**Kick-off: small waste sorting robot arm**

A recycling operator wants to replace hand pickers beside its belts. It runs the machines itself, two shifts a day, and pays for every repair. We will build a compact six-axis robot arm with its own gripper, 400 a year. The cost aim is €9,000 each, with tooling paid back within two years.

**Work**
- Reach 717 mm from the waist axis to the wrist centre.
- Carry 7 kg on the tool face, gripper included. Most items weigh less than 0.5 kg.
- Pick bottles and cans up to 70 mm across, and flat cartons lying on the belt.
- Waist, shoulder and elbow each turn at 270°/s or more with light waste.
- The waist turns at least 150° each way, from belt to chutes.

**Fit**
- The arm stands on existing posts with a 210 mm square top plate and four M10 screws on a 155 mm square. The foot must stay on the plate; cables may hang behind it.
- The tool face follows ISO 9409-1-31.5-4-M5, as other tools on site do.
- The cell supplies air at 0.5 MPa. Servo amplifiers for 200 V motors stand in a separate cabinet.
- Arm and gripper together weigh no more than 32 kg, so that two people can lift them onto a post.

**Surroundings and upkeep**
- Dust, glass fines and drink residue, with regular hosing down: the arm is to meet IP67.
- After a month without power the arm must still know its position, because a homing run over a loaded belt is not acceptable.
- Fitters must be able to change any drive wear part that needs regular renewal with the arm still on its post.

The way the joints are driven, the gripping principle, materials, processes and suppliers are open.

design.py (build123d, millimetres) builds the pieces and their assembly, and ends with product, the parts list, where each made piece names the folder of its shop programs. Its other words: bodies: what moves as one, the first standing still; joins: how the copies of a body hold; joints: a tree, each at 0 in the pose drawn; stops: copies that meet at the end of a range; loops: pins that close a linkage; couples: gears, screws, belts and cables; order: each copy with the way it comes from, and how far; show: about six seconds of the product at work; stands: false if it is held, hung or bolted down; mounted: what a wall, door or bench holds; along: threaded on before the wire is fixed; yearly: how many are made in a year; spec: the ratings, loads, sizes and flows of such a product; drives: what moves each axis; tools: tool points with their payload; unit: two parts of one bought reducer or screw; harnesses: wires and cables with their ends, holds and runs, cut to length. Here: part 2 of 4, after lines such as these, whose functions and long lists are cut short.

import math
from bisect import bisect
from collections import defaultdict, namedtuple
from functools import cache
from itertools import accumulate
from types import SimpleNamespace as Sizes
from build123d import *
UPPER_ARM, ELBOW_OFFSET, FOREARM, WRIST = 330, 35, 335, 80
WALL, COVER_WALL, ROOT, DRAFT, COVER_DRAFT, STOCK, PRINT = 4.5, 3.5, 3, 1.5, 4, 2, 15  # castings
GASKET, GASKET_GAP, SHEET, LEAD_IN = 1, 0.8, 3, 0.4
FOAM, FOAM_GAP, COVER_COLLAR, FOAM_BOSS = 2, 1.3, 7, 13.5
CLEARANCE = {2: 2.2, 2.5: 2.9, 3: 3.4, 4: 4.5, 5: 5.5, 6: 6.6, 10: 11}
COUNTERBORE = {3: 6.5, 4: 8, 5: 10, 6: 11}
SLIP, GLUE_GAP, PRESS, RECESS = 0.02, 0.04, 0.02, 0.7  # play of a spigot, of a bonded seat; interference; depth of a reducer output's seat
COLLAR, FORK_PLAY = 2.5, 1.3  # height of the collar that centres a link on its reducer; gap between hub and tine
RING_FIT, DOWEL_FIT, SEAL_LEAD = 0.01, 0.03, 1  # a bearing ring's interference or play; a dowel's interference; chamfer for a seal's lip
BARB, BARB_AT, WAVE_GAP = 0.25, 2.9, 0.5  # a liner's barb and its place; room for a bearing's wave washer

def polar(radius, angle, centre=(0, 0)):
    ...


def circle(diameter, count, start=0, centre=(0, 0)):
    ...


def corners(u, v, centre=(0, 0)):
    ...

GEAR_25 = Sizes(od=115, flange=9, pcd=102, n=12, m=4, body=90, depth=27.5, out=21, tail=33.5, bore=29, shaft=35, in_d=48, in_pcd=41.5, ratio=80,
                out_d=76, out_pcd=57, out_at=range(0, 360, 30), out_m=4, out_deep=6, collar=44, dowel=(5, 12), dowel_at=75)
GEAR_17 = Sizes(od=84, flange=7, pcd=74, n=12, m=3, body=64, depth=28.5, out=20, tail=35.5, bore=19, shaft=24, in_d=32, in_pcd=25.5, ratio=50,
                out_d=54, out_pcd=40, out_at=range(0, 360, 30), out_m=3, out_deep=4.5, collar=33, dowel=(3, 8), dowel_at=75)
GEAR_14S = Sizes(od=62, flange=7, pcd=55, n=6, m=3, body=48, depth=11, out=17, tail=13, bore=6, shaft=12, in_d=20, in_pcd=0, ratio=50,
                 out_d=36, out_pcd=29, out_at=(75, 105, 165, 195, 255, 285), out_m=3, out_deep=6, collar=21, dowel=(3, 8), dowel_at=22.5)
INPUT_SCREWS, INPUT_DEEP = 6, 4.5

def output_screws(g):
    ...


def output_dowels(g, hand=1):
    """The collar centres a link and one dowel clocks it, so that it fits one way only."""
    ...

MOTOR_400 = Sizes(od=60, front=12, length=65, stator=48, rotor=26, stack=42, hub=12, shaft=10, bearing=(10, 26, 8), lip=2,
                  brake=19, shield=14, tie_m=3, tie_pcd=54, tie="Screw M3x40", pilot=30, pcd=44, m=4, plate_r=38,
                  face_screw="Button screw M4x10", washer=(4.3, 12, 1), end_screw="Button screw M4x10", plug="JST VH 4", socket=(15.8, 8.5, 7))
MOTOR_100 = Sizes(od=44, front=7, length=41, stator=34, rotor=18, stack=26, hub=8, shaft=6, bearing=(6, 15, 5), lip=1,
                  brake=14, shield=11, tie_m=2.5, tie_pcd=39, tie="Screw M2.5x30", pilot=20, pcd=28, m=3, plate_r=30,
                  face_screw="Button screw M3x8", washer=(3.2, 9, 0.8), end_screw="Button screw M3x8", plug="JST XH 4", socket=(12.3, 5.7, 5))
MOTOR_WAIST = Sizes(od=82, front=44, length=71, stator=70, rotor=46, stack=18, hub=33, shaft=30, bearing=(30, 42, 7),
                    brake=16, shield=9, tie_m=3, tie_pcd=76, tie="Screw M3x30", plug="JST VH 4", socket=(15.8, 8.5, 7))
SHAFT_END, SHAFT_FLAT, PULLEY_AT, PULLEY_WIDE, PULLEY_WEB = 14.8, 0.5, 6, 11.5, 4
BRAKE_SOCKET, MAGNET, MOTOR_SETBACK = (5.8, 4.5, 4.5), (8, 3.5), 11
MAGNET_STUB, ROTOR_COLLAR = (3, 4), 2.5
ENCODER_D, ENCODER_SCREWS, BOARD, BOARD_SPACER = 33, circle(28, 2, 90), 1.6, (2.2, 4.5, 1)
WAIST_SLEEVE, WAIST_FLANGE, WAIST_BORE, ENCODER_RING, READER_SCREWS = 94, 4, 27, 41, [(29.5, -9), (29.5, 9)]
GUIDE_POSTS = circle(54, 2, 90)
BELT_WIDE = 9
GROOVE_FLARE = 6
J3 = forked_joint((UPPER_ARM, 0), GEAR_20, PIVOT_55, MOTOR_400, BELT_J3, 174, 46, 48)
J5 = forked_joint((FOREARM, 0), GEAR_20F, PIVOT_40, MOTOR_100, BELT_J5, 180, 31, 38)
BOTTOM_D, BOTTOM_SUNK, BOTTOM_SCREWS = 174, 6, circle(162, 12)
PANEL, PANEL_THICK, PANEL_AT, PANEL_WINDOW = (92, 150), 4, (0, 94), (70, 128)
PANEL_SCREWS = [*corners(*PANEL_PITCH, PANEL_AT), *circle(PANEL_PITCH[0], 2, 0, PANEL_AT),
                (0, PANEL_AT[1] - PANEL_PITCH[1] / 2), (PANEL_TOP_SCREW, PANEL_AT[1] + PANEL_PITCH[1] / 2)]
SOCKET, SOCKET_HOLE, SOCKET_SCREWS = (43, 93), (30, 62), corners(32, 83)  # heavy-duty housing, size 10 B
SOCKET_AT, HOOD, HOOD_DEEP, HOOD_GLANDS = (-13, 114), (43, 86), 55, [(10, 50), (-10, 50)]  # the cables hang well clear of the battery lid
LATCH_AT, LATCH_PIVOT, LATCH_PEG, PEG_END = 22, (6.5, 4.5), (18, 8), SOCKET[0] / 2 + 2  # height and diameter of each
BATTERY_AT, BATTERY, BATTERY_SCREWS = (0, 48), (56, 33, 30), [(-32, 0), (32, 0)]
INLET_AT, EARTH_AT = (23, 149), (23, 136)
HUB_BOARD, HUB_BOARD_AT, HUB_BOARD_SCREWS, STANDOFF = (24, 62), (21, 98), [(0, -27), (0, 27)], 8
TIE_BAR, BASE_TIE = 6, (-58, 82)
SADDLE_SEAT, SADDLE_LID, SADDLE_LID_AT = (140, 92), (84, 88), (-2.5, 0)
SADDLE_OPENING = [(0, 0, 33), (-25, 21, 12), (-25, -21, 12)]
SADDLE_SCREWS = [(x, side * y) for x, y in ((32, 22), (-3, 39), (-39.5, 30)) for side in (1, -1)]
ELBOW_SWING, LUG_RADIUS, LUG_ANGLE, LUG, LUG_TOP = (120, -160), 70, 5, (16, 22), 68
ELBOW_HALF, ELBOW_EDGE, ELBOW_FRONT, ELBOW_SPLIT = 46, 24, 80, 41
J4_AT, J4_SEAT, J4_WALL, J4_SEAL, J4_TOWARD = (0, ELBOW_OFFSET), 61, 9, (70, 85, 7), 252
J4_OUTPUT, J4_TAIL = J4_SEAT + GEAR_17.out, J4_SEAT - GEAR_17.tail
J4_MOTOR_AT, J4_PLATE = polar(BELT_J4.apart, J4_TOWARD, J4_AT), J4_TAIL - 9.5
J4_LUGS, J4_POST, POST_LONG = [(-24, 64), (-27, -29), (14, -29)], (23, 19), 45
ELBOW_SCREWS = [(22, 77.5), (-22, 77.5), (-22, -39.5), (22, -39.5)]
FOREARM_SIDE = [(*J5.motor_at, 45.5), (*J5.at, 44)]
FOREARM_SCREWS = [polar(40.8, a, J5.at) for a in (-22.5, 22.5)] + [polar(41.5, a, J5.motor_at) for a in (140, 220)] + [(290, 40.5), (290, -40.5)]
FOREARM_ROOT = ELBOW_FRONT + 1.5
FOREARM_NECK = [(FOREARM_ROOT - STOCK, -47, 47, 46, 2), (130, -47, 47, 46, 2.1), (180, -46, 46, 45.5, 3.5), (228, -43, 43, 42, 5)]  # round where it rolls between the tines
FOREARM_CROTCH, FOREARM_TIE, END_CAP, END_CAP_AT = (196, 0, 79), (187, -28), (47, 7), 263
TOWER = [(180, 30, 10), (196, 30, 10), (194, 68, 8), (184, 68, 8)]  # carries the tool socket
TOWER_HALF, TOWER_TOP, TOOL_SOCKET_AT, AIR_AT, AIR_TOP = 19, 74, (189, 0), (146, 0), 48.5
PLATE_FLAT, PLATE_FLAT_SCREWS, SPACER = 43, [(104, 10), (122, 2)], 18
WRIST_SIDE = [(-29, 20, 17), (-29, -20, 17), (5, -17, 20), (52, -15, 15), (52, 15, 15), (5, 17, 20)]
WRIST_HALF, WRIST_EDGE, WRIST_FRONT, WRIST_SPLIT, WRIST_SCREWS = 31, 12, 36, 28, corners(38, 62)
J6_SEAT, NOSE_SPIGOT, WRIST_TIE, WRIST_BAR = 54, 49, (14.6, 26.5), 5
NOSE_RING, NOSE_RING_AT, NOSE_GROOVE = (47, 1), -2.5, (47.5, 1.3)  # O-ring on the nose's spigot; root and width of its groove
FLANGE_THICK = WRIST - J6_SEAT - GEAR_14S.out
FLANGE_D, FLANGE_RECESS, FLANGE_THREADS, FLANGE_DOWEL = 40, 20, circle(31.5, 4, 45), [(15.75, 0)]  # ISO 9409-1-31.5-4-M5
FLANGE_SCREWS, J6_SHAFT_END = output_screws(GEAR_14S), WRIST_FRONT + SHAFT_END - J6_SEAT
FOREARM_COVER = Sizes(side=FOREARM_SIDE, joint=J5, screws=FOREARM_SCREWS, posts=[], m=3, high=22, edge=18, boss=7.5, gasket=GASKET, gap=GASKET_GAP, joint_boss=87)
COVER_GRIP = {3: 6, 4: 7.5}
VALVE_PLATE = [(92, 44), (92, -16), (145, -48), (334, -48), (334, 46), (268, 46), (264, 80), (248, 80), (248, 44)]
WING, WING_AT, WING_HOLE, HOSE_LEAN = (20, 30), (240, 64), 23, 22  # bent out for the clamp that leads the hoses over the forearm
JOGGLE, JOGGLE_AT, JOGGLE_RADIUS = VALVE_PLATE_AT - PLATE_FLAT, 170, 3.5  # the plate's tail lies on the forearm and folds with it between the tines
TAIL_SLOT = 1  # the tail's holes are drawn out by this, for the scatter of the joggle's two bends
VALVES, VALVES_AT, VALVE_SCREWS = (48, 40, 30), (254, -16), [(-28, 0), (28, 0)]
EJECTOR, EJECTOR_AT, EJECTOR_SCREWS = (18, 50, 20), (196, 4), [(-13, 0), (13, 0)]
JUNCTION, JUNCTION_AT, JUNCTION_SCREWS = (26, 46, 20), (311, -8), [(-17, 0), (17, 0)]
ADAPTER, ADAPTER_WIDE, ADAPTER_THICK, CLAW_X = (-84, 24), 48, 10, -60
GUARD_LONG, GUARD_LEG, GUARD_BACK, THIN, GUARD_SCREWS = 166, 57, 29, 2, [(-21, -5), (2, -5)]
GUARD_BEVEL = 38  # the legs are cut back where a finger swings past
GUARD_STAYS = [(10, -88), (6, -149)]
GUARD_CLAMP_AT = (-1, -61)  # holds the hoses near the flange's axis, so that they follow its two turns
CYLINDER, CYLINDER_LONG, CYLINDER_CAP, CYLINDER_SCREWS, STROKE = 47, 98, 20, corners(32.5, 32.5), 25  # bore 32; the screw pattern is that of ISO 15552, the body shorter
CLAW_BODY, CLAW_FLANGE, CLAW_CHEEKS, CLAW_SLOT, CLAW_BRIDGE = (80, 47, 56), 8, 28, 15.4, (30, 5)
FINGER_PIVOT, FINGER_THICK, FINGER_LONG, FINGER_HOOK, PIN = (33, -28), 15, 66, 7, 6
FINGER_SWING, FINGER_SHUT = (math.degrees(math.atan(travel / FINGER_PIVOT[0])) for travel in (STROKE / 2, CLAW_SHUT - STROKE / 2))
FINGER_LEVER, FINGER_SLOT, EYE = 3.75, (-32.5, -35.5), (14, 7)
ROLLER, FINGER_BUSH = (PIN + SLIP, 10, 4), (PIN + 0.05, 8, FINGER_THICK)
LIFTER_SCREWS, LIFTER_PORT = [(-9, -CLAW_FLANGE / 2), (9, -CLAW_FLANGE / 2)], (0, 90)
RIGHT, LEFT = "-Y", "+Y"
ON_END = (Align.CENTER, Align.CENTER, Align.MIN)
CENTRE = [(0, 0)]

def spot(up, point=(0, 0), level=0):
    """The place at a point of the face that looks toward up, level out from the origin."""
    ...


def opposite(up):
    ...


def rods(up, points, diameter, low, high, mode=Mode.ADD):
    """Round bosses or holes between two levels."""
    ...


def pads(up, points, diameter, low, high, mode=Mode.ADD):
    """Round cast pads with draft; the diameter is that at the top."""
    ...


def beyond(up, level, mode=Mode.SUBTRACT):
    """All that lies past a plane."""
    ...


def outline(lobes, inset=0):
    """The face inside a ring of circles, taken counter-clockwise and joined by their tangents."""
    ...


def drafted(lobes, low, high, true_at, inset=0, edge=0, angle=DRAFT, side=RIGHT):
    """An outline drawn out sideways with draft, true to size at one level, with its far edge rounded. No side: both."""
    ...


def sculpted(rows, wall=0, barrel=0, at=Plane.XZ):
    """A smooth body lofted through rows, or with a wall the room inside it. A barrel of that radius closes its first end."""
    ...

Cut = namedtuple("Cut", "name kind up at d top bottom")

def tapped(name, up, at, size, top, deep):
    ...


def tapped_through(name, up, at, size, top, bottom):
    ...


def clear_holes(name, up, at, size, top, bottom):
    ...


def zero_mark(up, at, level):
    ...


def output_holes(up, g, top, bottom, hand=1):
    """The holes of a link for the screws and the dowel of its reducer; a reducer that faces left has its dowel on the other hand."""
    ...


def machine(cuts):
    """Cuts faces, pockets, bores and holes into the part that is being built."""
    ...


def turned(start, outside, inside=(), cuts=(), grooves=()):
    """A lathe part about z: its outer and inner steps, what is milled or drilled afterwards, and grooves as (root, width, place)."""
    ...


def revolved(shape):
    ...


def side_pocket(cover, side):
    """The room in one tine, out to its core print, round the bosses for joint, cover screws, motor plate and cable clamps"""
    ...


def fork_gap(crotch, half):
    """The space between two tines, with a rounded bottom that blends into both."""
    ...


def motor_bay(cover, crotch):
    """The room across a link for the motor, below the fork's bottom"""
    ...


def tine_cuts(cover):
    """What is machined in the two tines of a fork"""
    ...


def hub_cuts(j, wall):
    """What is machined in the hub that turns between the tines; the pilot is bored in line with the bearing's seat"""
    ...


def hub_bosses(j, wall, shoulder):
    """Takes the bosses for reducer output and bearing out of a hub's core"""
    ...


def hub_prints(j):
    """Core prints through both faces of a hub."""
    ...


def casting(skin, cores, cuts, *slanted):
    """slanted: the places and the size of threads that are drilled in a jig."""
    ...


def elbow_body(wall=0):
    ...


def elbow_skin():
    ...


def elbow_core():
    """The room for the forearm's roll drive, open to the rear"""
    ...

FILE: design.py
ELBOW_CUTS = hub_cuts(J3, 7) + [
    Cut("front face", "face", "+X", corners(96, 106, J4_AT)[2::-2], 0, ELBOW_FRONT + STOCK + 1, ELBOW_FRONT),
    Cut("seal bore and reducer seat", "seat", "+X", [J4_AT], J4_SEAL[1], ELBOW_FRONT, J4_SEAT),
    Cut("reducer bore", "seat", "+X", [J4_AT], GEAR_17.body, J4_SEAT, J4_SEAT - J4_WALL - 1),
    tapped_through("reducer threads", "+X", circle(GEAR_17.pcd, GEAR_17.n, 0, J4_AT), 3, J4_SEAT, J4_SEAT - J4_WALL),
    Cut("cover face", "face", "-X", [(-50, -50), (50, 88)], 0, ELBOW_SPLIT + STOCK + 1, ELBOW_SPLIT),
    tapped("cover threads", "-X", ELBOW_SCREWS, 3, ELBOW_SPLIT, 8),
    Cut("motor plate seats", "counterbore", "-X", J4_LUGS, 12, STOCK + 1 - J4_PLATE, -J4_PLATE),
    tapped("motor plate threads", "-X", J4_LUGS, 3, -J4_PLATE, 8),
    zero_mark(LEFT, (66, 0), LUG_TOP), zero_mark("+Z", (ELBOW_FRONT - 4, 0), 84.2)]


def make_elbow():
    return casting(elbow_skin(), [elbow_core()], ELBOW_CUTS)


# ---------------------------------------------------------------- forearm
@cache
def forearm_skin():
    with BuildPart() as skin:
        add(sculpted(FOREARM_NECK))
        add(drafted(FOREARM_SIDE, 0, J5.rim + STOCK, J5.rim, side=None))
        add(drafted(TOWER, 0, TOWER_HALF, 0, edge=5, side=None))
        rods("+Z", [AIR_AT], 20, 40, AIR_TOP + STOCK)
        rods("+X", CENTRE, J4_SEAL[0] + 2 * STOCK, ELBOW_FRONT - J4_SEAL[2] - STOCK, FOREARM_ROOT)
    return skin.part


@cache
def forearm_core():
    """The cable way from the root, the motor bay and the rooms in both tines"""
    with BuildPart() as core:
        add(sculpted(FOREARM_NECK, WALL))
        beyond("-X", -J4_OUTPUT - 6 - STOCK)
        beyond("+X", J5.motor_at[0] - 10)
        beyond(RIGHT, PLATE_FLAT - 6)
        add(motor_bay(FOREARM_COVER, FOREARM_CROTCH))
        rods("+X", CENTRE, END_CAP[0] + 8, END_CAP_AT - 1, FOREARM, Mode.SUBTRACT)
        rods(RIGHT, [FOREARM_TIE], TIE_BAR, -J5.rim, J5.rim, Mode.SUBTRACT)
        rods("+Z", [TOOL_SOCKET_AT], 17, 20, TOWER_TOP - 7)
        rods("+X", CENTRE, END_CAP[0] - 2 * STOCK, J5.motor_at[0], END_CAP_AT + 12 + PRINT)
        rods("+X", CENTRE, GEAR_17.shaft, ELBOW_FRONT - J4_SEAL[2] - PRINT, J4_OUTPUT + 20)
        rods("+X", CENTRE, GEAR_17.body - 4, ELBOW_FRONT - J4_SEAL[2] - PRINT, J4_OUTPUT - RECESS - STOCK)
        for side in (RIGHT, LEFT):
            add(side_pocket(FOREARM_COVER, side))
    return core.part


SKIRT = ELBOW_FRONT - J4_SEAL[2]
FOREARM_CUTS = tine_cuts(FOREARM_COVER) + [
    Cut("flat for the valve plate", "pocket", RIGHT, [(SKIRT, -38), (JOGGLE_AT + SHEET, 38)], 13, PLATE_FLAT + 4, PLATE_FLAT),
    tapped_through("valve plate threads", RIGHT, PLATE_FLAT_SCREWS, 3, PLATE_FLAT, PLATE_FLAT - 6),
    Cut("skirt end", "face", "-X", corners(80, 80)[2::-2], 0, STOCK + 1 - SKIRT, -SKIRT),
    Cut("seat of the wear sleeve", "spigot", "-X", CENTRE, (J4_SEAL[0], 120), -SKIRT, -FOREARM_ROOT),
    Cut("inside of the skirt", "bore", "-X", CENTRE, GEAR_17.body + 1, -SKIRT, RECESS - J4_OUTPUT),
    Cut("output seat", "bore", "-X", CENTRE, GEAR_17.out_d + 0.6, RECESS - J4_OUTPUT, -J4_OUTPUT),
    Cut("output pilot", "seat", "-X", CENTRE, GEAR_17.collar, -J4_OUTPUT, -J4_OUTPUT - BARB_AT),
    Cut("liner bore", "seat", "-X", CENTRE, GEAR_17.shaft + 5, -J4_OUTPUT - BARB_AT, -J4_OUTPUT - 9),
    Cut("seat of the output screws", "back face", "-X", CENTRE, (GEAR_17.shaft + 5, GEAR_17.out_pcd + 7), -J4_OUTPUT - 6, -J4_OUTPUT - 9),
    *output_holes("-X", GEAR_17, -J4_OUTPUT, -J4_OUTPUT - 8),
    Cut("driver opening", "seat", "+X", CENTRE, END_CAP[0], END_CAP_AT + 13, END_CAP_AT - 2),
    Cut("socket face", "face", "+Z", corners(34, 44, TOOL_SOCKET_AT)[2::-2], 0, TOWER_TOP + STOCK + 1, TOWER_TOP),
    tapped_through("socket thread", "+Z", [TOOL_SOCKET_AT], 16, TOWER_TOP, TOWER_TOP - 7),
    Cut("air outlet face", "counterbore", "+Z", [AIR_AT], 22, AIR_TOP + STOCK + 1, AIR_TOP),
    tapped_through("air outlet thread", "+Z", [AIR_AT], 10, AIR_TOP, 42),
    zero_mark("+Z", (FOREARM_ROOT + 4, 0), 47), zero_mark("+X", (J5.gap + 3, 0), FOREARM + 44.3)]


def make_forearm():
    return casting(forearm_skin(), [fork_gap(FOREARM_CROTCH, J5.gap), forearm_core()], FOREARM_CUTS)


# ---------------------------------------------------------------- wrist
def wrist_body(wall=0):
    return drafted(WRIST_SIDE, 0, WRIST_HALF - wall, WRIST_HALF, wall, WRIST_EDGE - wall, side=None)


@cache
def wrist_skin():
    with BuildPart() as skin:
        add(wrist_body())
        pads(RIGHT, CENTRE, 55, 25, J5.hub + STOCK)
        pads(LEFT, CENTRE, 59, 25, J5.far + STOCK)
        beyond("+X", WRIST_FRONT + STOCK)
        beyond("-X", WRIST_SPLIT + STOCK)
    return skin.part


@cache
def wrist_core():
    """The room for the flange motor and its plugs"""
    with BuildPart() as core:
        add(wrist_body(COVER_WALL))
        beyond("+X", WRIST_FRONT - 7)
        hub_bosses(J5, 5, 1.5)
        rods("-X", WRIST_SCREWS, 8, WRIST_SPLIT - 12, WRIST_SPLIT + STOCK + 1, Mode.SUBTRACT)
        rods(RIGHT, [WRIST_TIE], WRIST_BAR, -WRIST_HALF, WRIST_HALF, Mode.SUBTRACT)
        rods("+X", CENTRE, NOSE_SPIGOT - 2 * STOCK, 0, WRIST_FRONT + PRINT)
        add(hub_prints(J5))
    return core.part


WRIST_CUTS = hub_cuts(J5, 5) + [
    Cut("front face", "face", "+X", corners(68, 78)[2::-2], 0, WRIST_FRONT + STOCK + 1, WRIST_FRONT),
    Cut("nose bore", "seat", "+X", CENTRE, NOSE_SPIGOT, WRIST_FRONT, WRIST_FRONT - 7.5),
    tapped_through("nose threads", "+X", circle(GEAR_14S.pcd, GEAR_14S.n, 90), 3, WRIST_FRONT, WRIST_FRONT - 7),
    Cut("cover face", "face", "-X", corners(80, 80)[2::-2], 0, WRIST_SPLIT + STOCK + 1, WRIST_SPLIT),
    tapped("cover threads", "-X", WRIST_SCREWS, 3, WRIST_SPLIT, 7)]


def make_wrist():
    return casting(wrist_skin(), [wrist_core()], WRIST_CUTS)


# ---------------------------------------------------------------- covers and gaskets
def cover_cuts(out, rim, high, screws, edges, m, area):
    """The sealing face, and the screw holes, each in a scallop that opens toward the nearest point of the edge."""
    scallops = [tuple(p)[:2] for at, edge in zip(screws, edges) for p in (at, Vector(at) + (Vector(edge) - Vector(at)).normalized() * 12)]
    return [Cut("sealing face", "face", opposite(out), area, 0, STOCK + 1 - rim, -rim),
            clear_holes("screw holes", opposite(out), screws, m, -rim, -rim - COVER_GRIP[m]),
            Cut("screw seats", "notch", out, scallops, 2 * m, rim + high, rim + COVER_GRIP[m])]


def side_cover_skin(cover, side):
    rim = cover.joint.rim + cover.gap
    return drafted(cover.side, rim - STOCK, rim + cover.high, rim, 0, cover.edge, COVER_DRAFT, side)


def side_cover_core(cover, side):
    rim = cover.joint.rim + cover.gap
    with BuildPart() as core:
        add(drafted(cover.side, rim - STOCK, rim + cover.high - COVER_WALL, rim, COVER_WALL, cover.edge - COVER_WALL, COVER_DRAFT, side))
        pads(opposite(side), cover.screws, max(cover.boss, 2 * cover.m + 4), -rim - cover.high, STOCK + 2 - rim, Mode.SUBTRACT)
        pads(opposite(side), [cover.joint.at, cover.joint.motor_at], 50, -rim, STOCK + PRINT - rim)
    return core.part


def beside_screws(cover):
    """The points of a cover's edge that are nearest to its screws."""
    edge = outline(cover.side).outer_wire()
    return [edge.closest_points(Vector(at))[0] for at in cover.screws]


def side_cover_cuts(cover, side):
    rim, box = cover.joint.rim, outline(cover.side, -3).bounding_box()
    face, holes, seats = cover_cuts(side, rim + cover.gap, cover.high, cover.screws, beside_screws(cover), cover.m, [(box.min.X, box.min.Y), (box.max.X, box.max.Y)])
    if cover.gasket == GASKET:
        return [face, holes, seats]
    land = Cut("gasket land", "land", face.up, cover.screws, (COVER_COLLAR, outline(cover.side, COVER_WALL / 2).outer_wire()), -rim, face.bottom)
    return [face._replace(name="collars", bottom=-rim), land, holes._replace(top=-rim), seats]


def make_side_cover(cover, side):
    return casting(side_cover_skin(cover, side), [side_cover_core(cover, side)], side_cover_cuts(cover, side))


ELBOW_COVER = Sizes(body=elbow_body, rim=ELBOW_SPLIT + GASKET_GAP, high=38, screws=ELBOW_SCREWS, area=[(-50, -50), (50, 88)],
                    gasket=(2 * ELBOW_HALF, 127.5, ELBOW_EDGE), middle=(0, 19))
WRIST_COVER = Sizes(body=wrist_body, rim=WRIST_SPLIT + GASKET_GAP, high=19, screws=WRIST_SCREWS, area=corners(68, 80)[2::-2],
                    gasket=(2 * WRIST_HALF, 74.5, WRIST_EDGE), middle=(0, 0))


def end_cover_skin(cover):
    with BuildPart() as skin:
        add(cover.body())
        beyond("+X", STOCK - cover.rim)
        with BuildSketch(spot("-X", cover.middle, cover.rim - STOCK - 1)):
            Rectangle(cover.gasket[0], 2 * cover.gasket[1])
        extrude(amount=2 * cover.high, taper=DRAFT, mode=Mode.INTERSECT)
    return skin.part


def end_cover_core(cover):
    with BuildPart() as core:
        add(cover.body(COVER_WALL))
        beyond("+X", STOCK - cover.rim)
        pads("+X", cover.screws, 10, -cover.rim - cover.high, STOCK + 1 - cover.rim, Mode.SUBTRACT)
        pads("+X", [cover.middle], 44, -cover.rim, STOCK + PRINT - cover.rim)
    return core.part


def end_cover_cuts(cover):
    return cover_cuts("-X", cover.rim, cover.high, cover.screws, [(y, 2 * z) for y, z in cover.screws], 3, cover.area)


def make_end_cover(cover):
    return casting(end_cover_skin(cover), [end_cover_core(cover)], end_cover_cuts(cover))


def make_side_gasket(cover):
    """A foam gasket passes inside the cover's collars."""
    with BuildPart() as gasket:
        with BuildSketch():
            add(outline(cover.side))
            add(outline(cover.side, WALL), mode=Mode.SUBTRACT)
            with Locations(*cover.screws):
                Circle(cover.boss / 2 - 0.15)
                Circle(CLEARANCE[cover.m] / 2, mode=Mode.SUBTRACT)
            if cover.gasket == FOAM:
                for at, edge in zip(cover.screws, beside_screws(cover)):
                    SlotCenterPoint(edge, at, COVER_COLLAR + 0.1, mode=Mode.SUBTRACT)
            add(outline(cover.side, 0.2), mode=Mode.INTERSECT)
        extrude(amount=cover.gasket)
    return gasket.part


def make_end_gasket(cover):
    wide, high, corner = cover.gasket
    with BuildPart() as gasket:
        with BuildSketch():
            with Locations(cover.middle):
                RectangleRounded(wide, high, corner)
                RectangleRounded(wide - 2 * WALL, high - 2 * WALL, corner - WALL, mode=Mode.SUBTRACT)
            with Locations(*cover.screws):
                Circle(4)
                Circle(CLEARANCE[3] / 2, mode=Mode.SUBTRACT)
        extrude(amount=GASKET)
    return gasket.part


def bottom_disc(thick, opening):
    with BuildPart() as disc:
        with BuildSketch():
            Circle(BOTTOM_D / 2)
            if opening:
                Circle(opening / 2, mode=Mode.SUBTRACT)
            with Locations(*BOTTOM_SCREWS):
                Circle(CLEARANCE[3] / 2, mode=Mode.SUBTRACT)
        extrude(amount=thick)
    return disc.part


def make_bottom_plate():
    return bottom_disc(SHEET, 0)


def make_bottom_gasket():
    return bottom_disc(GASKET, BOTTOM_D - 24)


def saddle_plate(thick, opening=None):
    with BuildPart() as plate:
        with BuildSketch():
            with Locations(SADDLE_LID_AT):
                RectangleRounded(*SADDLE_LID, 12)
            if opening:
                add(outline(opening), mode=Mode.SUBTRACT)
            with Locations(*SADDLE_SCREWS):
                Circle(CLEARANCE[3] / 2, mode=Mode.SUBTRACT)
        extrude(amount=thick)
    return plate.part


def make_saddle_lid():
    return saddle_plate(THIN)


def make_saddle_gasket():
    return saddle_plate(GASKET, SADDLE_OPENING)


def make_panel_gasket():
    with BuildPart() as gasket:
        with BuildSketch():
            with Locations(PANEL_AT):
                RectangleRounded(*PANEL, 6)
                RectangleRounded(*PANEL_WINDOW, 4.5, mode=Mode.SUBTRACT)
            with Locations(*PANEL_SCREWS):
                Circle(CLEARANCE[4] / 2, mode=Mode.SUBTRACT)
        extrude(amount=GASKET)
    return gasket.part


# ================================================================ drives
def make_gear_housing(g):
    with BuildPart() as case:
        rods("+Z", CENTRE, g.body, -g.depth, g.out - 1)
        chamfer(case.edges().filter_by(GeomType.CIRCLE), 0.8)
        Cylinder(g.od / 2, g.flange, align=ON_END)
        rods("+Z", circle(g.pcd, g.n), g.m + 0.5, 0, g.flange, Mode.SUBTRACT)
        rods("+Z", CENTRE, g.out_d + 0.9, 2, g.out, Mode.SUBTRACT)  # the output turns in here, on its crossed rollers
        Hole(g.shaft / 2 + 0.45)
    return case.part


def make_gear_output(g):
    with BuildPart() as disc:
        rods("+Z", CENTRE, g.out_d, 2.3, g.out)
        chamfer(disc.edges().filter_by(GeomType.CIRCLE), 0.3)
        rods("+Z", CENTRE, g.collar - SLIP, g.out, g.out + COLLAR)
        chamfer(disc.edges().sort_by(Axis.Z)[-1], 0.3)
        rods("+Z", output_screws(g), g.out_m, g.out - g.out_deep, g.out, Mode.SUBTRACT)
        rods("+Z", output_dowels(g), g.dowel[0] - RING_FIT, g.out - g.dowel[1] / 2, g.out, Mode.SUBTRACT)
        rods("+Z", CENTRE, g.shaft + 6, g.out - 1, g.out + COLLAR, Mode.SUBTRACT)  # seat of the shaft's seal
        Hole(g.shaft / 2 + 0.45)
    return disc.part


def flatted_hole(diameter, low, high):
    """A hole for a shaft with one flat."""
    with BuildSketch(Plane.XY.offset(low)) as hole:
        Circle(diameter / 2)
        with Locations((diameter - SHAFT_FLAT, 0)):
            Rectangle(diameter, diameter, mode=Mode.SUBTRACT)
    extrude(hole.sketch, high - low, mode=Mode.SUBTRACT)


def make_gear_input(g):
    with BuildPart() as shaft:
        rods("+Z", CENTRE, g.shaft, -g.tail, g.out + 1)
        rods("+Z", CENTRE, g.in_d, -g.tail, -g.depth - 0.4)
        if g.in_pcd:
            rods("+Z", circle(g.in_pcd, INPUT_SCREWS), 3, -g.tail, INPUT_DEEP - g.tail, Mode.SUBTRACT)
            Hole(g.bore / 2)
        else:
            rods("+Z", CENTRE, g.bore + 1, -g.tail, 1.5 - g.tail, Mode.SUBTRACT)
            flatted_hole(g.bore, -g.tail, J6_SHAFT_END)
            rods("+Z", CENTRE, COUNTERBORE[3], 0, g.out + 1, Mode.SUBTRACT)
            Hole(CLEARANCE[3] / 2)
    return shaft.part


def make_belt(drive):
    """The driven pulley turns at the origin, the motor's on +x."""
    form, r1, r2, a = drive.form, drive.r1, drive.r2, drive.slant
    run, wrap = drive.apart * math.cos(a), r2 * (math.pi - 2 * a)

    def along(s, h):
        if s < run:
            return (r1 + h) * math.sin(a) + s * math.cos(a), (r1 + h) * math.cos(a) - s * math.sin(a)
        if s < run + wrap:
            return polar(r2 + h, 90 - math.degrees(a + (s - run) / r2), (drive.apart, 0))
        if s < 2 * run + wrap:
            x, y = along(2 * run + wrap - s, h)
            return x, -y
        return polar(r1 + h, math.degrees(a - (s - 2 * run - wrap) / r1) - 90)

    high, crown, foot = form.tooth
    half, share = math.sqrt((crown + foot) ** 2 - (high - crown - foot) ** 2), crown / (crown + foot)
    flank = [(half * share, high - crown - (high - crown - foot) * share), polar(foot, 225, (half, foot)), (half, 0)]
    tooth = [(-u, deep) for u, deep in flank[::-1]] + [(0, high)] + flank
    teeth = [[along((k + 0.5) * form.pitch + u, -form.land - deep) for u, deep in tooth] for k in range(drive.teeth)]
    with BuildPart() as belt:
        with BuildSketch(Plane.XY.offset(-BELT_WIDE / 2)):
            add(outline([(0, 0, r1), (drive.apart, 0, r2)], -form.back))
            arcs = [Edge.make_three_point_arc(*points[k:k + 3]) for points in teeth for k in (0, 2, 4)]
            lands = [Edge.make_line(points[-1], following[0]) for points, following in zip(teeth, teeth[1:] + teeth[:1])]
            make_face(arcs + lands, mode=Mode.SUBTRACT)
        extrude(amount=BELT_WIDE, dir=(0, 0, 1))
    return belt.part


def belt_phases(drive):
    """The angles, from the line of centres, at which each pulley has a groove under a tooth."""
    pitch, run = drive.form.pitch, drive.apart * math.cos(drive.slant)
    return 90 + math.degrees(pitch / 2 / drive.r1 - drive.slant), 90 - math.degrees(drive.slant + (pitch / 2 - run) % pitch / drive.r2)


def groove_side(form, radius):
    """One side of the HTD groove that lies on +x: its root, the start and the end of its flank, and the end of the tip's rounding."""
    (deep, bottom, tip), outside = form.groove, radius - form.land
    centre = (outside - deep + bottom, 0)
    along, across = polar(centre[0], -GROOVE_FLARE)
    start = polar(bottom, 90 + GROOVE_FLARE, centre)
    end = polar(math.sqrt((outside - tip) ** 2 - (across + bottom + tip) ** 2) - along, GROOVE_FLARE, start)
    return (outside - deep, 0), start, end, tuple(v * outside / (outside - tip) for v in polar(tip, 90 + GROOVE_FLARE, end))


def cut_grooves(form, teeth, radius, low, high):
    root, start, end, land = groove_side(form, radius)
    with BuildSketch(mode=Mode.PRIVATE) as groove:
        with BuildLine():
            RadiusArc(root, start, form.groove[1])
            Line(start, end)
            RadiusArc(end, land, -form.groove[2])
            Polyline(land, (radius + 1, land[1]), (radius + 1, 0))
            mirror(about=Plane.XZ)
        make_face()
    with BuildSketch(Plane.XY.offset(low)) as grooves:
        with PolarLocations(0, teeth):
            add(groove.sketch)
    extrude(grooves.sketch, high - low, dir=(0, 0, 1), mode=Mode.SUBTRACT)


def gear_pulley(g, drive):
    """Sits over the reducer's input end, which is z = 0."""
    return turned(-PULLEY_WEB, [(round(2 * (drive.r1 - drive.form.land), 2), PULLEY_WEB + 1.5)],
                  [(g.in_d, 0), (g.bore, PULLEY_WEB), (g.in_d, PULLEY_WEB + 1.5)],
                  [clear_holes("screw holes", "+Z", circle(g.in_pcd, INPUT_SCREWS), 3, PULLEY_WEB, 0)])


def make_gear_pulley(g, drive):
    with BuildPart() as pulley:
        add(revolved(gear_pulley(g, drive)))
        cut_grooves(drive.form, drive.driven, drive.r1, -PULLEY_WIDE, PULLEY_WIDE)
    return pulley.part


def make_motor_pulley(m, drive):
    with BuildPart() as pulley:
        Cylinder(drive.r2 - drive.form.land, PULLEY_WIDE, align=ON_END)
        cut_grooves(drive.form, drive.driver, drive.r2, 0, PULLEY_WIDE)
        for low in (0, PULLEY_WIDE - 1):
            rods("+Z", CENTRE, round(2 * drive.r2 + 3), low, low + 1)
        rods("+Z", CENTRE, m.washer[1] + 2, SHAFT_END - PULLEY_AT + 0.2, PULLEY_WIDE, Mode.SUBTRACT)
        flatted_hole(m.shaft, 0, PULLEY_WIDE)
    return pulley.part


def motor_back(m):
    return -m.length - m.brake - m.shield


def tie_screws(m):
    return circle(m.tie_pcd, 3, 60)


def earth_screw(m):
    return polar(m.tie_pcd / 2, 30)


def earth_thread(m):
    return tapped("earth thread", "-Z", [earth_screw(m)], m.tie_m, -motor_back(m), 6.5)


def rotor_front(m):
    return (m.stack - m.length - m.front) / 2


def housing_cuts(m):
    wide = m.socket[0] / 2 + 1.5
    return [tapped("tie screw threads", "-Z", tie_screws(m), m.tie_m, m.length, 9),
            Cut("socket notch", "pocket", "-Z", [(m.stator / 2 - 6, -wide), (m.od / 2 + 4, wide)], 5.5, m.length, m.length - m.socket[1] - 3.5)]


def motor_housing(m):
    bore, outside, _ = m.bearing
    return turned(-m.length, [(m.od, 0), (m.pilot - SLIP, 2)],
                  [(m.stator + GLUE_GAP, -m.front - 1), (m.stator - 2, -m.front), (outside - RING_FIT, -m.lip), (outside - 3, 2)],
                  housing_cuts(m) + [tapped_through("face threads", "+Z", circle(m.pcd, 4, 45), m.m, 0, -m.front)])


def shaft_flat(name, diameter, low, high):
    return Cut(name, "pocket", "+X", [(-9, low), (9, high)], 5.5, diameter / 2, diameter / 2 - SHAFT_FLAT - SLIP)


def motor_shaft(m):
    """The rotor is bonded against a collar; the magnet's carrier is centred in the rear end."""
    rear, wide = -m.length - m.brake, m.bearing[2]
    end = rear - wide - 0.5
    return turned(end, [(m.shaft + RING_FIT / 2, rear), (m.hub - GLUE_GAP, rotor_front(m)), (m.hub + 1, rotor_front(m) + ROTOR_COLLAR),
                        (m.hub, -m.lip - wide), (m.shaft + RING_FIT / 2, 0), (m.shaft - SLIP, SHAFT_END)], (),
                  [shaft_flat("flat for the pulley", m.shaft, PULLEY_AT, SHAFT_END + 3), shaft_flat("flat for the brake", m.hub, rear - 1, rear + 9),
                   tapped("end thread", "+Z", CENTRE, m.m, SHAFT_END, 2.7 * m.m),
                   Cut("seat of the magnet's carrier", "ream", "-Z", CENTRE, MAGNET_STUB[0], -end, -end - MAGNET_STUB[1] - 0.5)])


def end_shield(m):
    """The rear bearing slides in its seat, and a wave washer presses the rotor against the front one."""
    back, front = motor_back(m), -m.length - m.brake
    return turned(back, [(m.od, front), (m.stator - SLIP, front + 1)],
                  [(max(22, m.bearing[1] - 4), back + 3), (m.bearing[1] - 4, front - m.bearing[2] - WAVE_GAP),
                   (m.bearing[1] + RING_FIT, front + 1)][m is MOTOR_400:],
                  [clear_holes("tie screws", "-Z", tie_screws(m), m.tie_m, -back, -front),
                   tapped("encoder board threads", "-Z", ENCODER_SCREWS, 2, -back, 4.1), earth_thread(m)])


WAIST_HOUSING = turned(-MOTOR_WAIST.length, [(MOTOR_WAIST.od, -GEAR_25.depth - 4), (WAIST_SLEEVE - SLIP, -WAIST_FLANGE), (GEAR_25.od, 0)],
                       [(MOTOR_WAIST.stator + GLUE_GAP, -MOTOR_WAIST.front - 1), (MOTOR_WAIST.stator - 2, -MOTOR_WAIST.front + 2),
                        (MOTOR_WAIST.tie_pcd, -GEAR_25.depth - 0.5), (GEAR_25.body, 0)],
                       housing_cuts(MOTOR_WAIST) + [clear_holes("flange screws", "+Z", circle(GEAR_25.pcd, GEAR_25.n), 4, 0, -WAIST_FLANGE)])
WAIST_REAR = -MOTOR_WAIST.length - MOTOR_WAIST.brake
WAIST_END = motor_back(MOTOR_WAIST) - 7
WAIST_SHAFT = turned(WAIST_END, [(MOTOR_WAIST.shaft + RING_FIT, WAIST_REAR), (MOTOR_WAIST.hub - GLUE_GAP, rotor_front(MOTOR_WAIST)),
                                 (MOTOR_WAIST.hub + 1, -GEAR_25.tail - PULLEY_WEB), (GEAR_25.in_d + 4, 3 - GEAR_25.tail)],
                     [(WAIST_BORE, -GEAR_25.tail), (GEAR_25.in_d, 3 - GEAR_25.tail)],
                     [clear_holes("screw holes", "+Z", circle(GEAR_25.in_pcd, INPUT_SCREWS), 3, -GEAR_25.tail, -GEAR_25.tail - PULLEY_WEB),
                      shaft_flat("flat for the brake", MOTOR_WAIST.hub, WAIST_REAR - 1, WAIST_REAR + 9)])
WAIST_SHIELD = turned(motor_back(MOTOR_WAIST), [(MOTOR_WAIST.od, WAIST_REAR), (MOTOR_WAIST.stator - SLIP, WAIST_REAR + 1)],
                      [(MOTOR_WAIST.bearing[1] - 3, WAIST_REAR - MOTOR_WAIST.bearing[2] - WAVE_GAP), (MOTOR_WAIST.bearing[1] + RING_FIT, WAIST_REAR + 1)],
                      [clear_holes("tie screws", "-Z", tie_screws(MOTOR_WAIST), 3, -motor_back(MOTOR_WAIST), -WAIST_REAR),
                       tapped_through("reader and guide threads", "-Z", READER_SCREWS + GUIDE_POSTS, 3, -motor_back(MOTOR_WAIST), -WAIST_REAR - 1),
                       earth_thread(MOTOR_WAIST)])


def liner(g, wall, long):
    """Keeps the cables off a spinning bore and lets them out over a bell mouth; pressed in until its barb catches. The reducer's output face is z = 0."""
    outside, seat = min(g.bore, WAIST_BORE) - 2, g.shaft + 5 + 5 * PRESS
    shape = turned(-long, [(outside, 2), (seat, wall), (g.shaft + 8, wall + 2)], [(outside - 3, wall + 2)])
    shape.outside[5:5] = [(seat / 2 + BARB, BARB_AT), (seat / 2, BARB_AT + BARB + 0.05)]
    shape.bell, throat = wall, (outside - 3) / 2
    shape.inside[-2:] = [(throat, 2), (throat + wall, wall + 2)]
    return shape


WAIST_LINER, ROLL_LINER = liner(GEAR_25, 7, GEAR_25.out - motor_back(MOTOR_WAIST) + STANDOFF + THIN + 1), liner(GEAR_17, 6, J4_OUTPUT - J4_PLATE + SHEET)
NOSE = turned(2 * NOSE_RING_AT, [(NOSE_SPIGOT - SLIP, 0), (GEAR_14S.od, J6_SEAT - WRIST_FRONT)],
              [(MOTOR_100.od + 1, 0), (MOTOR_100.pilot, SHEET), (GEAR_14S.body, J6_SEAT - WRIST_FRONT)],
              [clear_holes("reducer screws", "+Z", circle(GEAR_14S.pcd, GEAR_14S.n), 3, J6_SEAT - WRIST_FRONT, 0),
               clear_holes("motor screws", "+Z", circle(MOTOR_100.pcd, 4, 45), 3, SHEET, 0), zero_mark(RIGHT, (0, 13), GEAR_14S.od / 2)],
              [(*NOSE_GROOVE, NOSE_RING_AT)])
# ISO 9409-1-31.5-4-M5; the tool face is z = 0
TOOL_FLANGE = turned(-FLANGE_THICK - RECESS, [(FLANGE_D, 0)],
                     [(GEAR_14S.out_d + 0.6, -FLANGE_THICK), (GEAR_14S.collar, COLLAR + LEAD_IN - FLANGE_THICK), (GEAR_14S.shaft + 2, -4), (FLANGE_RECESS, 0)],
                     [Cut("screw seats", "counterbore", "+Z", FLANGE_SCREWS, 6, 0, -4), *output_holes("+Z", GEAR_14S, 0, -FLANGE_THICK), zero_mark(RIGHT, (0, -5), FLANGE_D / 2),
                      tapped_through("tool threads", "+Z", FLANGE_THREADS, 5, 0, -FLANGE_THICK), Cut("dowel hole", "ream", "+Z", FLANGE_DOWEL, 5, 0, -FLANGE_THICK - 2)])

def pivot_shaft(j, growth=0):
    """Hard anodised for the seal's lip; both fits are turned under size by the coat's growth. It slides in its bearing, so that only the reducer sets the hub's place."""
    p = j.pivot
    bore, _, wide = p.bearing
    end, ledge = j.far - p.seal - wide - p.seat, j.gap - p.seat
    return turned(end, [(bore - SLIP - growth, ledge), (p.spigot - SLIP - growth, 0), (p.flange, p.thick)], [(p.bore, ledge + 4), (p.spigot - 8, p.thick)],
                  [clear_holes("flange screws", "+Z", circle(p.pcd, p.n, 180 / p.n), p.m, p.thick, 0),
                   tapped_through("threads to jack it out", "+Z", circle(p.pcd, 2), p.m, p.thick, 0)])


def make_stator(m):
    """Wound and potted, with its socket moulded to the rear end turns."""
    wide, high, deep = m.socket
    with BuildPart() as stator:
        with Locations((m.od / 4, 0, -m.length + 1)):
            Box(m.od / 2, wide + 2, high + 2, align=ON_END)
        rods("+Z", CENTRE, m.od, -m.length, 0, Mode.INTERSECT)
        rods("+Z", CENTRE, m.stator, -m.length + 1, -m.front - 1)
        with Locations((m.od / 2, 0, -m.length + 2 + high / 2)):
            Box(2 * deep, wide + 0.2, high + 0.2, mode=Mode.SUBTRACT)
        Hole(m.rotor / 2 + 0.5)
    return stator.part


def make_brake_body(m):
    """Coil, armature and friction flange round the disc, with a spigot in front and a recess behind."""
    front, rear = -m.length, -m.length - m.brake
    with BuildPart() as body:
        rods("+Z", CENTRE, m.od, rear, front)
        rods("+Z", CENTRE, m.stator, front, front + 0.8)
        rods("+Z", CENTRE, m.stator, rear, rear + 1.2, Mode.SUBTRACT)
        rods("+Z", CENTRE, m.stator - 3, rear + 3, rear + 6.2, Mode.SUBTRACT)
        rods("+Z", tie_screws(m), CLEARANCE[m.tie_m], rear, front, Mode.SUBTRACT)
        with Locations((m.od / 2, 0, front - 4)):
            Box(2 * BRAKE_SOCKET[2], BRAKE_SOCKET[0] + 0.2, BRAKE_SOCKET[1] + 0.2, mode=Mode.SUBTRACT)
        Hole(m.hub / 2 + 3)
    return body.part


def make_brake_disc(m):
    rear = -m.length - m.brake
    with BuildPart() as disc:
        rods("+Z", CENTRE, m.stator - 4, rear + 3.1, rear + 6.1)
        rods("+Z", CENTRE, m.hub + 5, rear + 1.5, rear + 8.5)
        flatted_hole(m.hub, rear, rear + 9)
    return disc.part


def make_encoder_magnet():
    """In an aluminium carrier, which keeps it off the steel shaft."""
    with BuildPart() as magnet:
        Cylinder(MAGNET[0] / 2, MAGNET[1], align=ON_END)
        rods("-Z", CENTRE, MAGNET_STUB[0] - GLUE_GAP, 0, MAGNET_STUB[1])
    return magnet.part


def make_encoder_ring():
    """Its hub stops against the bearing's inner ring."""
    with BuildPart() as wheel:
        rods("+Z", CENTRE, ENCODER_RING, 0, 6)
        rods("-Z", CENTRE, MOTOR_WAIST.hub, 0, 3)
        Hole((MOTOR_WAIST.shaft + GLUE_GAP) / 2)
    return wheel.part


def make_liner_guide():
    """Holds the free end of the waist liner in the middle of the spinning shaft."""
    with BuildPart() as guide:
        with BuildSketch():
            add(outline([(*GUIDE_POSTS[0], 5), (0, 0, 18), (*GUIDE_POSTS[1], 5), (0, 0, 18)]))
            Circle(WAIST_BORE / 2 - 0.8, mode=Mode.SUBTRACT)
            with Locations(*GUIDE_POSTS):
                Circle(CLEARANCE[3] / 2, mode=Mode.SUBTRACT)
        extrude(amount=THIN, dir=(0, 0, 1))
    return guide.part


def make_encoder_reader():
    with BuildPart() as reader:
        with Locations((READER_SCREWS[0][0] + 0.5, 0, 0)):
            Box(18, 26, 7, align=ON_END)
        rods("+Z", READER_SCREWS, CLEARANCE[3], 0, 7, Mode.SUBTRACT)
    return reader.part


def make_encoder_board():
    with BuildPart() as board:
        Cylinder(ENCODER_D / 2, BOARD, align=ON_END)
        rods("+Z", ENCODER_SCREWS, CLEARANCE[2], 0, BOARD, Mode.SUBTRACT)
    return board.part


def slotted_plate(m, lobes, slots, motor_at=(0, 0), toward=0, holes=()):
    """The plate slides along its slots, with the motor on it, to tighten the belt."""
    with BuildPart() as plate:
        with BuildSketch():
            add(outline(lobes))
            with Locations(motor_at):
                Circle(m.pilot / 2 + 0.2, mode=Mode.SUBTRACT)
            with Locations(*circle(m.pcd, 4, toward + 45, motor_at)):
                Circle(CLEARANCE[m.m] / 2, mode=Mode.SUBTRACT)
            with Locations(*slots):
                SlotCenterToCenter(2, CLEARANCE[m.m], toward, mode=Mode.SUBTRACT)
            for at, diameter in holes:
                with Locations(at):
                    Circle(diameter / 2, mode=Mode.SUBTRACT)
        extrude(amount=SHEET, dir=(0, 0, 1))
    return plate.part


def make_motor_plate(j):
    m, lobes = j.motor, []
    slots = [polar(m.plate_r, a) for a in j.lugs_at]
    for k, slot in enumerate(slots):
        if (j.lugs_at[k] - j.lugs_at[k - 1]) % 360 > 90:
            lobes.append((0, 0, m.pcd / 2 + 5))
        lobes.append((*slot, 5.8))
    return slotted_plate(m, lobes, slots)


def make_roll_motor_plate():
    """Open round the driven pulley, so that the belt is led on and checked from the rear."""
    top, low, side = J4_LUGS
    lobes = [(*top, 5.5), (-30, ELBOW_OFFSET, 5), (*low, 5.5), (*side, 5.5), (*J4_POST, 4.5), (*J4_AT, -22.5)]
    return slotted_plate(MOTOR_100, lobes, J4_LUGS, J4_MOTOR_AT, J4_TOWARD, [(J4_POST, CLEARANCE[3])])


# ================================================================ connector panel
def on_panel(at, points):
    return [(at[0] + u, at[1] + v) for u, v in points]


PANEL_CUTS = [tapped_through("socket and earth threads", "+Z", on_panel(SOCKET_AT, SOCKET_SCREWS) + [EARTH_AT], 4, PANEL_THICK, 0),
              tapped_through("battery case and board threads", "+Z", on_panel(BATTERY_AT, BATTERY_SCREWS) + on_panel(HUB_BOARD_AT, HUB_BOARD_SCREWS), 3, PANEL_THICK, 0),
              tapped_through("air inlet thread", "+Z", [INLET_AT], 10, PANEL_THICK, 0)]


def panel_blank():
    with BuildPart() as panel:
        with BuildSketch():
            with Locations(PANEL_AT):
                RectangleRounded(*PANEL, 6)
            with Locations(*PANEL_SCREWS):
                Circle(CLEARANCE[4] / 2, mode=Mode.SUBTRACT)
            with Locations(SOCKET_AT):
                RectangleRounded(*SOCKET_HOLE, 2, mode=Mode.SUBTRACT)
            with Locations(BATTERY_AT):
                RectangleRounded(BATTERY[0] + 0.6, BATTERY[1] + 0.6, 2, mode=Mode.SUBTRACT)
        extrude(amount=PANEL_THICK)
    return panel.part


def make_panel():
    return casting(panel_blank(), [], PANEL_CUTS)


def block(size, radius, low, high, mode=Mode.ADD, at=CENTRE):
    with BuildSketch(Plane.XY.offset(low)) as face:
        with Locations(*at):
            RectangleRounded(*size, radius)
    extrude(face.sketch, high - low, mode=mode)


def pegs(high, diameter):
    rods("+X", [(-LATCH_AT, high), (LATCH_AT, high)], diameter, -PEG_END, PEG_END)


def make_base_socket():
    with BuildPart() as socket:
        block(SOCKET, 4, 0, 4)
        block((SOCKET_HOLE[0] + 2, SOCKET_HOLE[1] + 2), 3, 4, 16)
        block((SOCKET_HOLE[0] - 1, SOCKET_HOLE[1] - 1), 3, -PANEL_THICK, 0)
        pegs(*LATCH_PIVOT)
        rods("+Z", SOCKET_SCREWS, CLEARANCE[4], 0, 4, Mode.SUBTRACT)
    return socket.part


GLAND_END = HOOD[1] / 2 + 10


def make_hood():
    with BuildPart() as hood:
        block(HOOD, 7, 9, 9 + HOOD_DEEP)
        fillet(hood.faces().sort_by(Axis.Z)[-1].edges(), 5)
        pegs(*LATCH_PEG)
        block((SOCKET_HOLE[0] + 2, SOCKET_HOLE[1] + 2), 3, 9, 16, Mode.SUBTRACT)
        with BuildSketch(Plane.XZ.offset(HOOD[1] / 2 - 2)):
            with Locations(*HOOD_GLANDS):
                RegularPolygon(9.5, 6, major_radius=False, rotation=30)
        extrude(amount=7)
        rods("-Y", HOOD_GLANDS, 17, HOOD[1] / 2, GLAND_END)
    return hood.part


def make_hood_latch():
    """A stirrup that clips on the socket's pivots and over the hood's pegs"""
    mouth, end = LATCH_AT - 5, HOOD[1] / 2 + 0.5
    with BuildPart() as latch:
        with BuildSketch(Plane.YZ):
            Polygon((mouth, 1), (end - 9, 1), (end - 6, 8.5), (end + 2, 8.5), (end + 2, 12.5), (LATCH_AT + 8, 25), (mouth, 25), align=None)
            for high, diameter in (LATCH_PIVOT, LATCH_PEG):
                with Locations((LATCH_AT, high)):
                    Circle(diameter / 2, mode=Mode.SUBTRACT)
                    SlotOverall(20, diameter / 2, mode=Mode.SUBTRACT)  # lets the jaws spring
                    throat = diameter / 2 - 0.35
                    Polygon((0, throat), (-2.5, throat), (-6, throat + 1), (-6, -throat - 1), (-2.5, -throat), (0, -throat), align=None, mode=Mode.SUBTRACT)
        extrude(amount=PEG_END, both=True)
        Box(SOCKET[0] + 0.4, 2 * end, 2 * HOOD_DEEP, mode=Mode.SUBTRACT)
    return latch.part


def make_battery_case():
    wide, high, deep = BATTERY
    with BuildPart() as case:
        block((wide, high), 2, 3 - deep - 1.5, 0)
        block((wide + 16, high + 5), 4, 0, 3)
        block((50.5, 29.3), 0.3, 3 - deep + 0.7, 3, Mode.SUBTRACT)
        rods("+Z", BATTERY_SCREWS, CLEARANCE[3], 0, 3, Mode.SUBTRACT)
    return case.part


def make_battery_lid():
    with BuildPart() as lid:
        block((BATTERY[0] + 16, BATTERY[1] + 5), 4, 0, 3)
        rods("+Z", BATTERY_SCREWS, CLEARANCE[3], 0, 3, Mode.SUBTRACT)
    return lid.part


def make_cell():
    with BuildPart() as cell:
        Cylinder(7.15, 49.1, align=ON_END)
        Cylinder(2.55, 50.3, align=ON_END)
    return cell.part


def make_hub_board():
    with BuildPart() as board:
        Box(*HUB_BOARD, BOARD, align=ON_END)
        rods("+Z", HUB_BOARD_SCREWS, 3.2, 0, BOARD, Mode.SUBTRACT)
    return board.part


# ================================================================ valves and claw
UNITS = [(VALVES_AT, VALVE_SCREWS), (EJECTOR_AT, EJECTOR_SCREWS), (JUNCTION_AT, JUNCTION_SCREWS)]
UNIT_SCREWS = [point for unit in UNITS for point in on_panel(*unit)]
VALVE_PLATE_CUTS = [tapped_through("threads for valves, ejector and junction box", "+Z", UNIT_SCREWS, 3, SHEET, 0)]
VALVE_PORTS, PORT_HIGH = [(x, 22) for x in (-18, -6, 6, 18)], 8
EJECTOR_PORTS = [(0, 11)]


def valve_plate_outline(stretch=0):
    """stretch: how much longer the joggle is in the flat."""
    def flat(points):
        return [(x - stretch if x < JOGGLE_AT else x, y) for x, y in points]

    with BuildSketch() as face:
        Polygon(*flat(VALVE_PLATE), align=None)
        fillet(face.vertices(), 5)
        with Locations(*FOREARM_SCREWS[4:]):
            Circle(CLEARANCE[3] / 2, mode=Mode.SUBTRACT)
        with Locations(*flat(PLATE_FLAT_SCREWS)):
            SlotCenterToCenter(TAIL_SLOT, CLEARANCE[3], mode=Mode.SUBTRACT)
    return face.sketch


def make_valve_plate():
    tail, front = -JOGGLE, JOGGLE_AT + SHEET
    with BuildPart() as plate:
        with BuildSketch(Plane.XZ) as section:
            Polygon((0, tail), (front, tail), (front, 0), (FOREARM, 0), (FOREARM, SHEET), (JOGGLE_AT, SHEET), (JOGGLE_AT, tail + SHEET), (0, tail + SHEET), align=None)
            for x, z, radius in ((front, tail, SHEET), (front, 0, 0), (JOGGLE_AT, SHEET, SHEET), (JOGGLE_AT, tail + SHEET, 0)):
                fillet(section.vertices().sort_by_distance((x, z))[0], JOGGLE_RADIUS + radius)
        extrude(amount=100, both=True)
        extrude(valve_plate_outline(), 2 * JOGGLE, both=True, mode=Mode.INTERSECT)
        back, root = WING_AT[0], VALVE_PLATE[-1][0]
        with BuildSketch(Plane.XZ.offset(-WING_AT[1])) as wing:
            Polygon((back, 0), (root, 0), (root, SHEET), (back + SHEET, SHEET), (back + SHEET, WING[1]), (back, WING[1]), align=None)
            for x, z, radius in ((back, 0, SHEET), (back + SHEET, SHEET, 0)):
                fillet(wing.vertices().sort_by_distance((x, z))[0], JOGGLE_RADIUS + radius)
        extrude(amount=WING[0] / 2, both=True)
        rods("+X", [(WING_AT[1], WING_HOLE)], CLEARANCE[3], back, back + SHEET, Mode.SUBTRACT)
        machine(VALVE_PLATE_CUTS)
    return plate.part


def footed(size, screws):
    """The body of a unit that stands on a foot with two screw holes."""
    block(size[:2], 2, 0, size[2])
    block((2 * screws[1][0] + 8, 10), 3, 0, 3)
    rods("+Z", screws, CLEARANCE[3], 0, 3, Mode.SUBTRACT)


def push_in_ports(up, at, level):
    rods(up, at, 9.5, level - 1, level + PORT_HIGH)
    rods(up, at, 4, level, level + PORT_HIGH, Mode.SUBTRACT)


def make_valves():
    with BuildPart() as valves:
        footed(VALVES, VALVE_SCREWS)
        block((10, VALVES[1] - 6), 2, VALVES[2], VALVES[2] + 9, at=[(x, 0) for x, _ in VALVE_PORTS])  # coils
        push_in_ports("+Y", VALVE_PORTS, VALVES[1] / 2)
        push_in_ports("-Y", VALVE_PORTS[:1], VALVES[1] / 2)
    return valves.part


def make_ejector():
    with BuildPart() as ejector:
        footed(EJECTOR, EJECTOR_SCREWS)
        for up in ("+Y", "-Y"):
            push_in_ports(up, EJECTOR_PORTS, EJECTOR[1] / 2)
        rods("+Z", [(0, 8)], 13, 0, EJECTOR[2] + 8)
    return ejector.part


def make_junction_box():
    with BuildPart() as box:
        footed(JUNCTION, JUNCTION_SCREWS)
        rods("+Z", [(0, -13), (0, 0), (0, 13)], 10, 0, JUNCTION[2] + 4)  # capped spare ports
    return box.part


CYLINDER_AT = on_panel((CLAW_X, 0), CYLINDER_SCREWS)
ADAPTER_CUTS = [  # ISO 9409-1-31.5-4-M5
    Cut("flange pilot", "seat", "+Z", CENTRE, FLANGE_D + SLIP, 2, 0),
    clear_holes("flange screws", "+Z", FLANGE_THREADS, 5, 0, -ADAPTER_THICK),
    Cut("dowel hole", "ream", "+Z", FLANGE_DOWEL, 5 - DOWEL_FIT, 0, -ADAPTER_THICK - 1),
    clear_holes("cylinder screws", "+Z", CYLINDER_AT, 6, 2, -ADAPTER_THICK),
    Cut("cylinder screw seats", "counterbore", "+Z", CYLINDER_AT, COUNTERBORE[6], 2, -4),
    *[tapped("guard threads", side, GUARD_SCREWS, 4, ADAPTER_WIDE / 2, 9.5) for side in (RIGHT, LEFT)]]


def make_adapter():
    with BuildPart() as adapter:
        with Locations((sum(ADAPTER) / 2, 0, -ADAPTER_THICK)):
            Box(ADAPTER[1] - ADAPTER[0], ADAPTER_WIDE, ADAPTER_THICK + 2, align=ON_END)
        machine(ADAPTER_CUTS)
    return adapter.part


def make_guard():
    """A channel that keeps waste off the cylinder and the hoses."""
    with BuildPart() as guard:
        with BuildSketch(Plane.XY.offset(2 - GUARD_LONG)):
            with Locations((GUARD_BACK - GUARD_LEG, 0)):
                RectangleRounded(2 * GUARD_LEG, ADAPTER_WIDE + 2 * THIN, 2 * THIN + 0.5)
                RectangleRounded(2 * (GUARD_LEG - THIN), ADAPTER_WIDE, THIN + 0.5, mode=Mode.SUBTRACT)
                Rectangle(2 * GUARD_LEG, 2 * ADAPTER_WIDE, align=(Align.MAX, Align.CENTER), mode=Mode.SUBTRACT)
        extrude(amount=GUARD_LONG)
        chamfer(guard.edges().filter_by(Axis.Y).group_by(Axis.X)[0].group_by(Axis.Z)[0], GUARD_BEVEL)
        rods(RIGHT, GUARD_SCREWS + GUARD_STAYS, CLEARANCE[4], -ADAPTER_WIDE, ADAPTER_WIDE, Mode.SUBTRACT)
        rods(LEFT, [GUARD_CLAMP_AT], CLEARANCE[3], 0, ADAPTER_WIDE, Mode.SUBTRACT)
    return guard.part


FINGER_PIVOTS = [(side * FINGER_PIVOT[0], FINGER_PIVOT[1]) for side in (1, -1)]
CLAW_REACH = CLAW_BODY[0] / 2 + 8
CLAW_CUTS = [
    Cut("slot for the fingers", "pocket", "+Z", corners(2 * CLAW_REACH, CLAW_SLOT)[2::-2], 13, 0, CLAW_BRIDGE[1] - CLAW_BODY[2]),
    *[Cut("cheek", "pocket", side, [(-CLAW_REACH, -CLAW_BODY[2] - 8), (CLAW_REACH, -CLAW_FLANGE)], 13, CLAW_BODY[1] / 2, CLAW_CHEEKS / 2) for side in (RIGHT, LEFT)],
    Cut("finger pivots", "ream", RIGHT, FINGER_PIVOTS, PIN - DOWEL_FIT, CLAW_CHEEKS / 2, -CLAW_CHEEKS / 2 - 1),
    tapped("threads for the cup's cylinder", LEFT, LIFTER_SCREWS, 4, CLAW_BODY[1] / 2, 9),
    *[Cut("room for a jaw", "pocket", "-Z", [(low, -CLAW_SLOT / 2), (high, CLAW_SLOT / 2)], 5.5, CLAW_BODY[2], CLAW_BODY[2] - CLAW_BRIDGE[1] - 0.5)
      for low, high in ((CLAW_BRIDGE[0] / 2, CLAW_REACH), (-CLAW_REACH, -CLAW_BRIDGE[0] / 2))],
    Cut("screw seats", "counterbore", "-Z", CYLINDER_SCREWS, COUNTERBORE[6], CLAW_BODY[2], CLAW_FLANGE),
    clear_holes("cylinder screws", "+Z", CYLINDER_SCREWS, 6, 0, -CLAW_FLANGE)]


def make_claw_body():
    with BuildPart() as body:
        Box(*CLAW_BODY, align=(Align.CENTER, Align.CENTER, Align.MAX))
        machine(CLAW_CUTS)
    return body.part


def finger_blank():
    """At mid stroke: the lever points along -x to the rod. The jaw is cranked, so that shut its ridges stand parallel and its hooked tip lies on the claw's middle."""
    tip, knee = -FINGER_PIVOT[0], 32 - FINGER_LONG
    ridges = [(tip + FINGER_HOOK + 2 * (1 - k % 2), knee - 3.5 * k) for k in range(7)]
    with BuildPart() as finger:
        with BuildSketch():
            with Locations(Rot(0, 0, FINGER_SHUT)):
                Polygon((7, 0), (-7, 0), (-14, -28), *ridges, (tip, FINGER_HOOK - FINGER_LONG), (tip, -FINGER_LONG), (-18, -FINGER_LONG), (-5, -36), align=None)
            Circle(9)
            add(outline([(0, 0, 8), (FINGER_SLOT[1], 0, 9)]))
        extrude(amount=FINGER_THICK, dir=(0, 0, 1))
    return finger.part


ROLLER_ROOM = ROLLER[1] / 2 + 0.05
FINGER_CUTS = [Cut("step for the rod's eye", "pocket", "+Z", [(-52, -16), (-10, 16)], 13, FINGER_THICK, FINGER_LEVER),
               Cut("slot for the roller", "pocket", "+Z", [(FINGER_SLOT[1] - ROLLER_ROOM, -ROLLER_ROOM), (FINGER_SLOT[0] + ROLLER_ROOM, ROLLER_ROOM)], 9, FINGER_LEVER, -0.3),
               Cut("seat of the pivot bush", "ream", "+Z", CENTRE, FINGER_BUSH[1] - PRESS, FINGER_THICK, -1)]


def make_finger():
    return casting(finger_blank(), [], FINGER_CUTS)


CYLINDER_PORTS = [(0, CYLINDER_CAP / 2 + 1), (0, CYLINDER_LONG - CYLINDER_CAP / 2 - 1)]


def make_cylinder():
    """The rod leaves the face at z = 0."""
    with BuildPart() as cylinder:
        for low in (0, CYLINDER_LONG - CYLINDER_CAP):
            block((CYLINDER, CYLINDER), 5, low, low + CYLINDER_CAP)
        Cylinder(18, CYLINDER_LONG, align=ON_END)
        rods("+Z", CYLINDER_SCREWS, 6, 0, CYLINDER_LONG)  # tie rods
        for low in (0, CYLINDER_LONG - 14):
            rods("+Z", CYLINDER_SCREWS, 6, low, low + 14, Mode.SUBTRACT)
        rods("+Z", CENTRE, 32, CYLINDER_CAP, CYLINDER_LONG - CYLINDER_CAP, Mode.SUBTRACT)
        rods("+Z", CENTRE, 16, 8, CYLINDER_LONG - 8, Mode.SUBTRACT)  # cushion bores
        rods("+Z", CENTRE, 12.1, 0, 8, Mode.SUBTRACT)
        rods("-X", CYLINDER_PORTS, 5, 0, CYLINDER / 2, Mode.SUBTRACT)
    return cylinder.part


CROSS_PIN = FINGER_PIVOT[1] - STROKE / 2
ROD_END = CROSS_PIN + 15


def make_piston_rod():
    with BuildPart() as rod:
        rods("+Z", CENTRE, 12, ROD_END, CYLINDER_CAP)
        rods("+Z", CENTRE, 31.9, CYLINDER_CAP, CYLINDER_LONG - CYLINDER_CAP - STROKE)
        rods("+Z", CENTRE, 6, ROD_END, ROD_END + 14, Mode.SUBTRACT)
    return rod.part


def make_eye_bolt():
    with BuildPart() as eye:
        rods(RIGHT, CENTRE, EYE[0], -EYE[1] / 2, EYE[1] / 2)
        Cylinder(3, 25, align=ON_END)
        rods(RIGHT, CENTRE, PIN + SLIP, -EYE[1], EYE[1], Mode.SUBTRACT)
    return eye.part
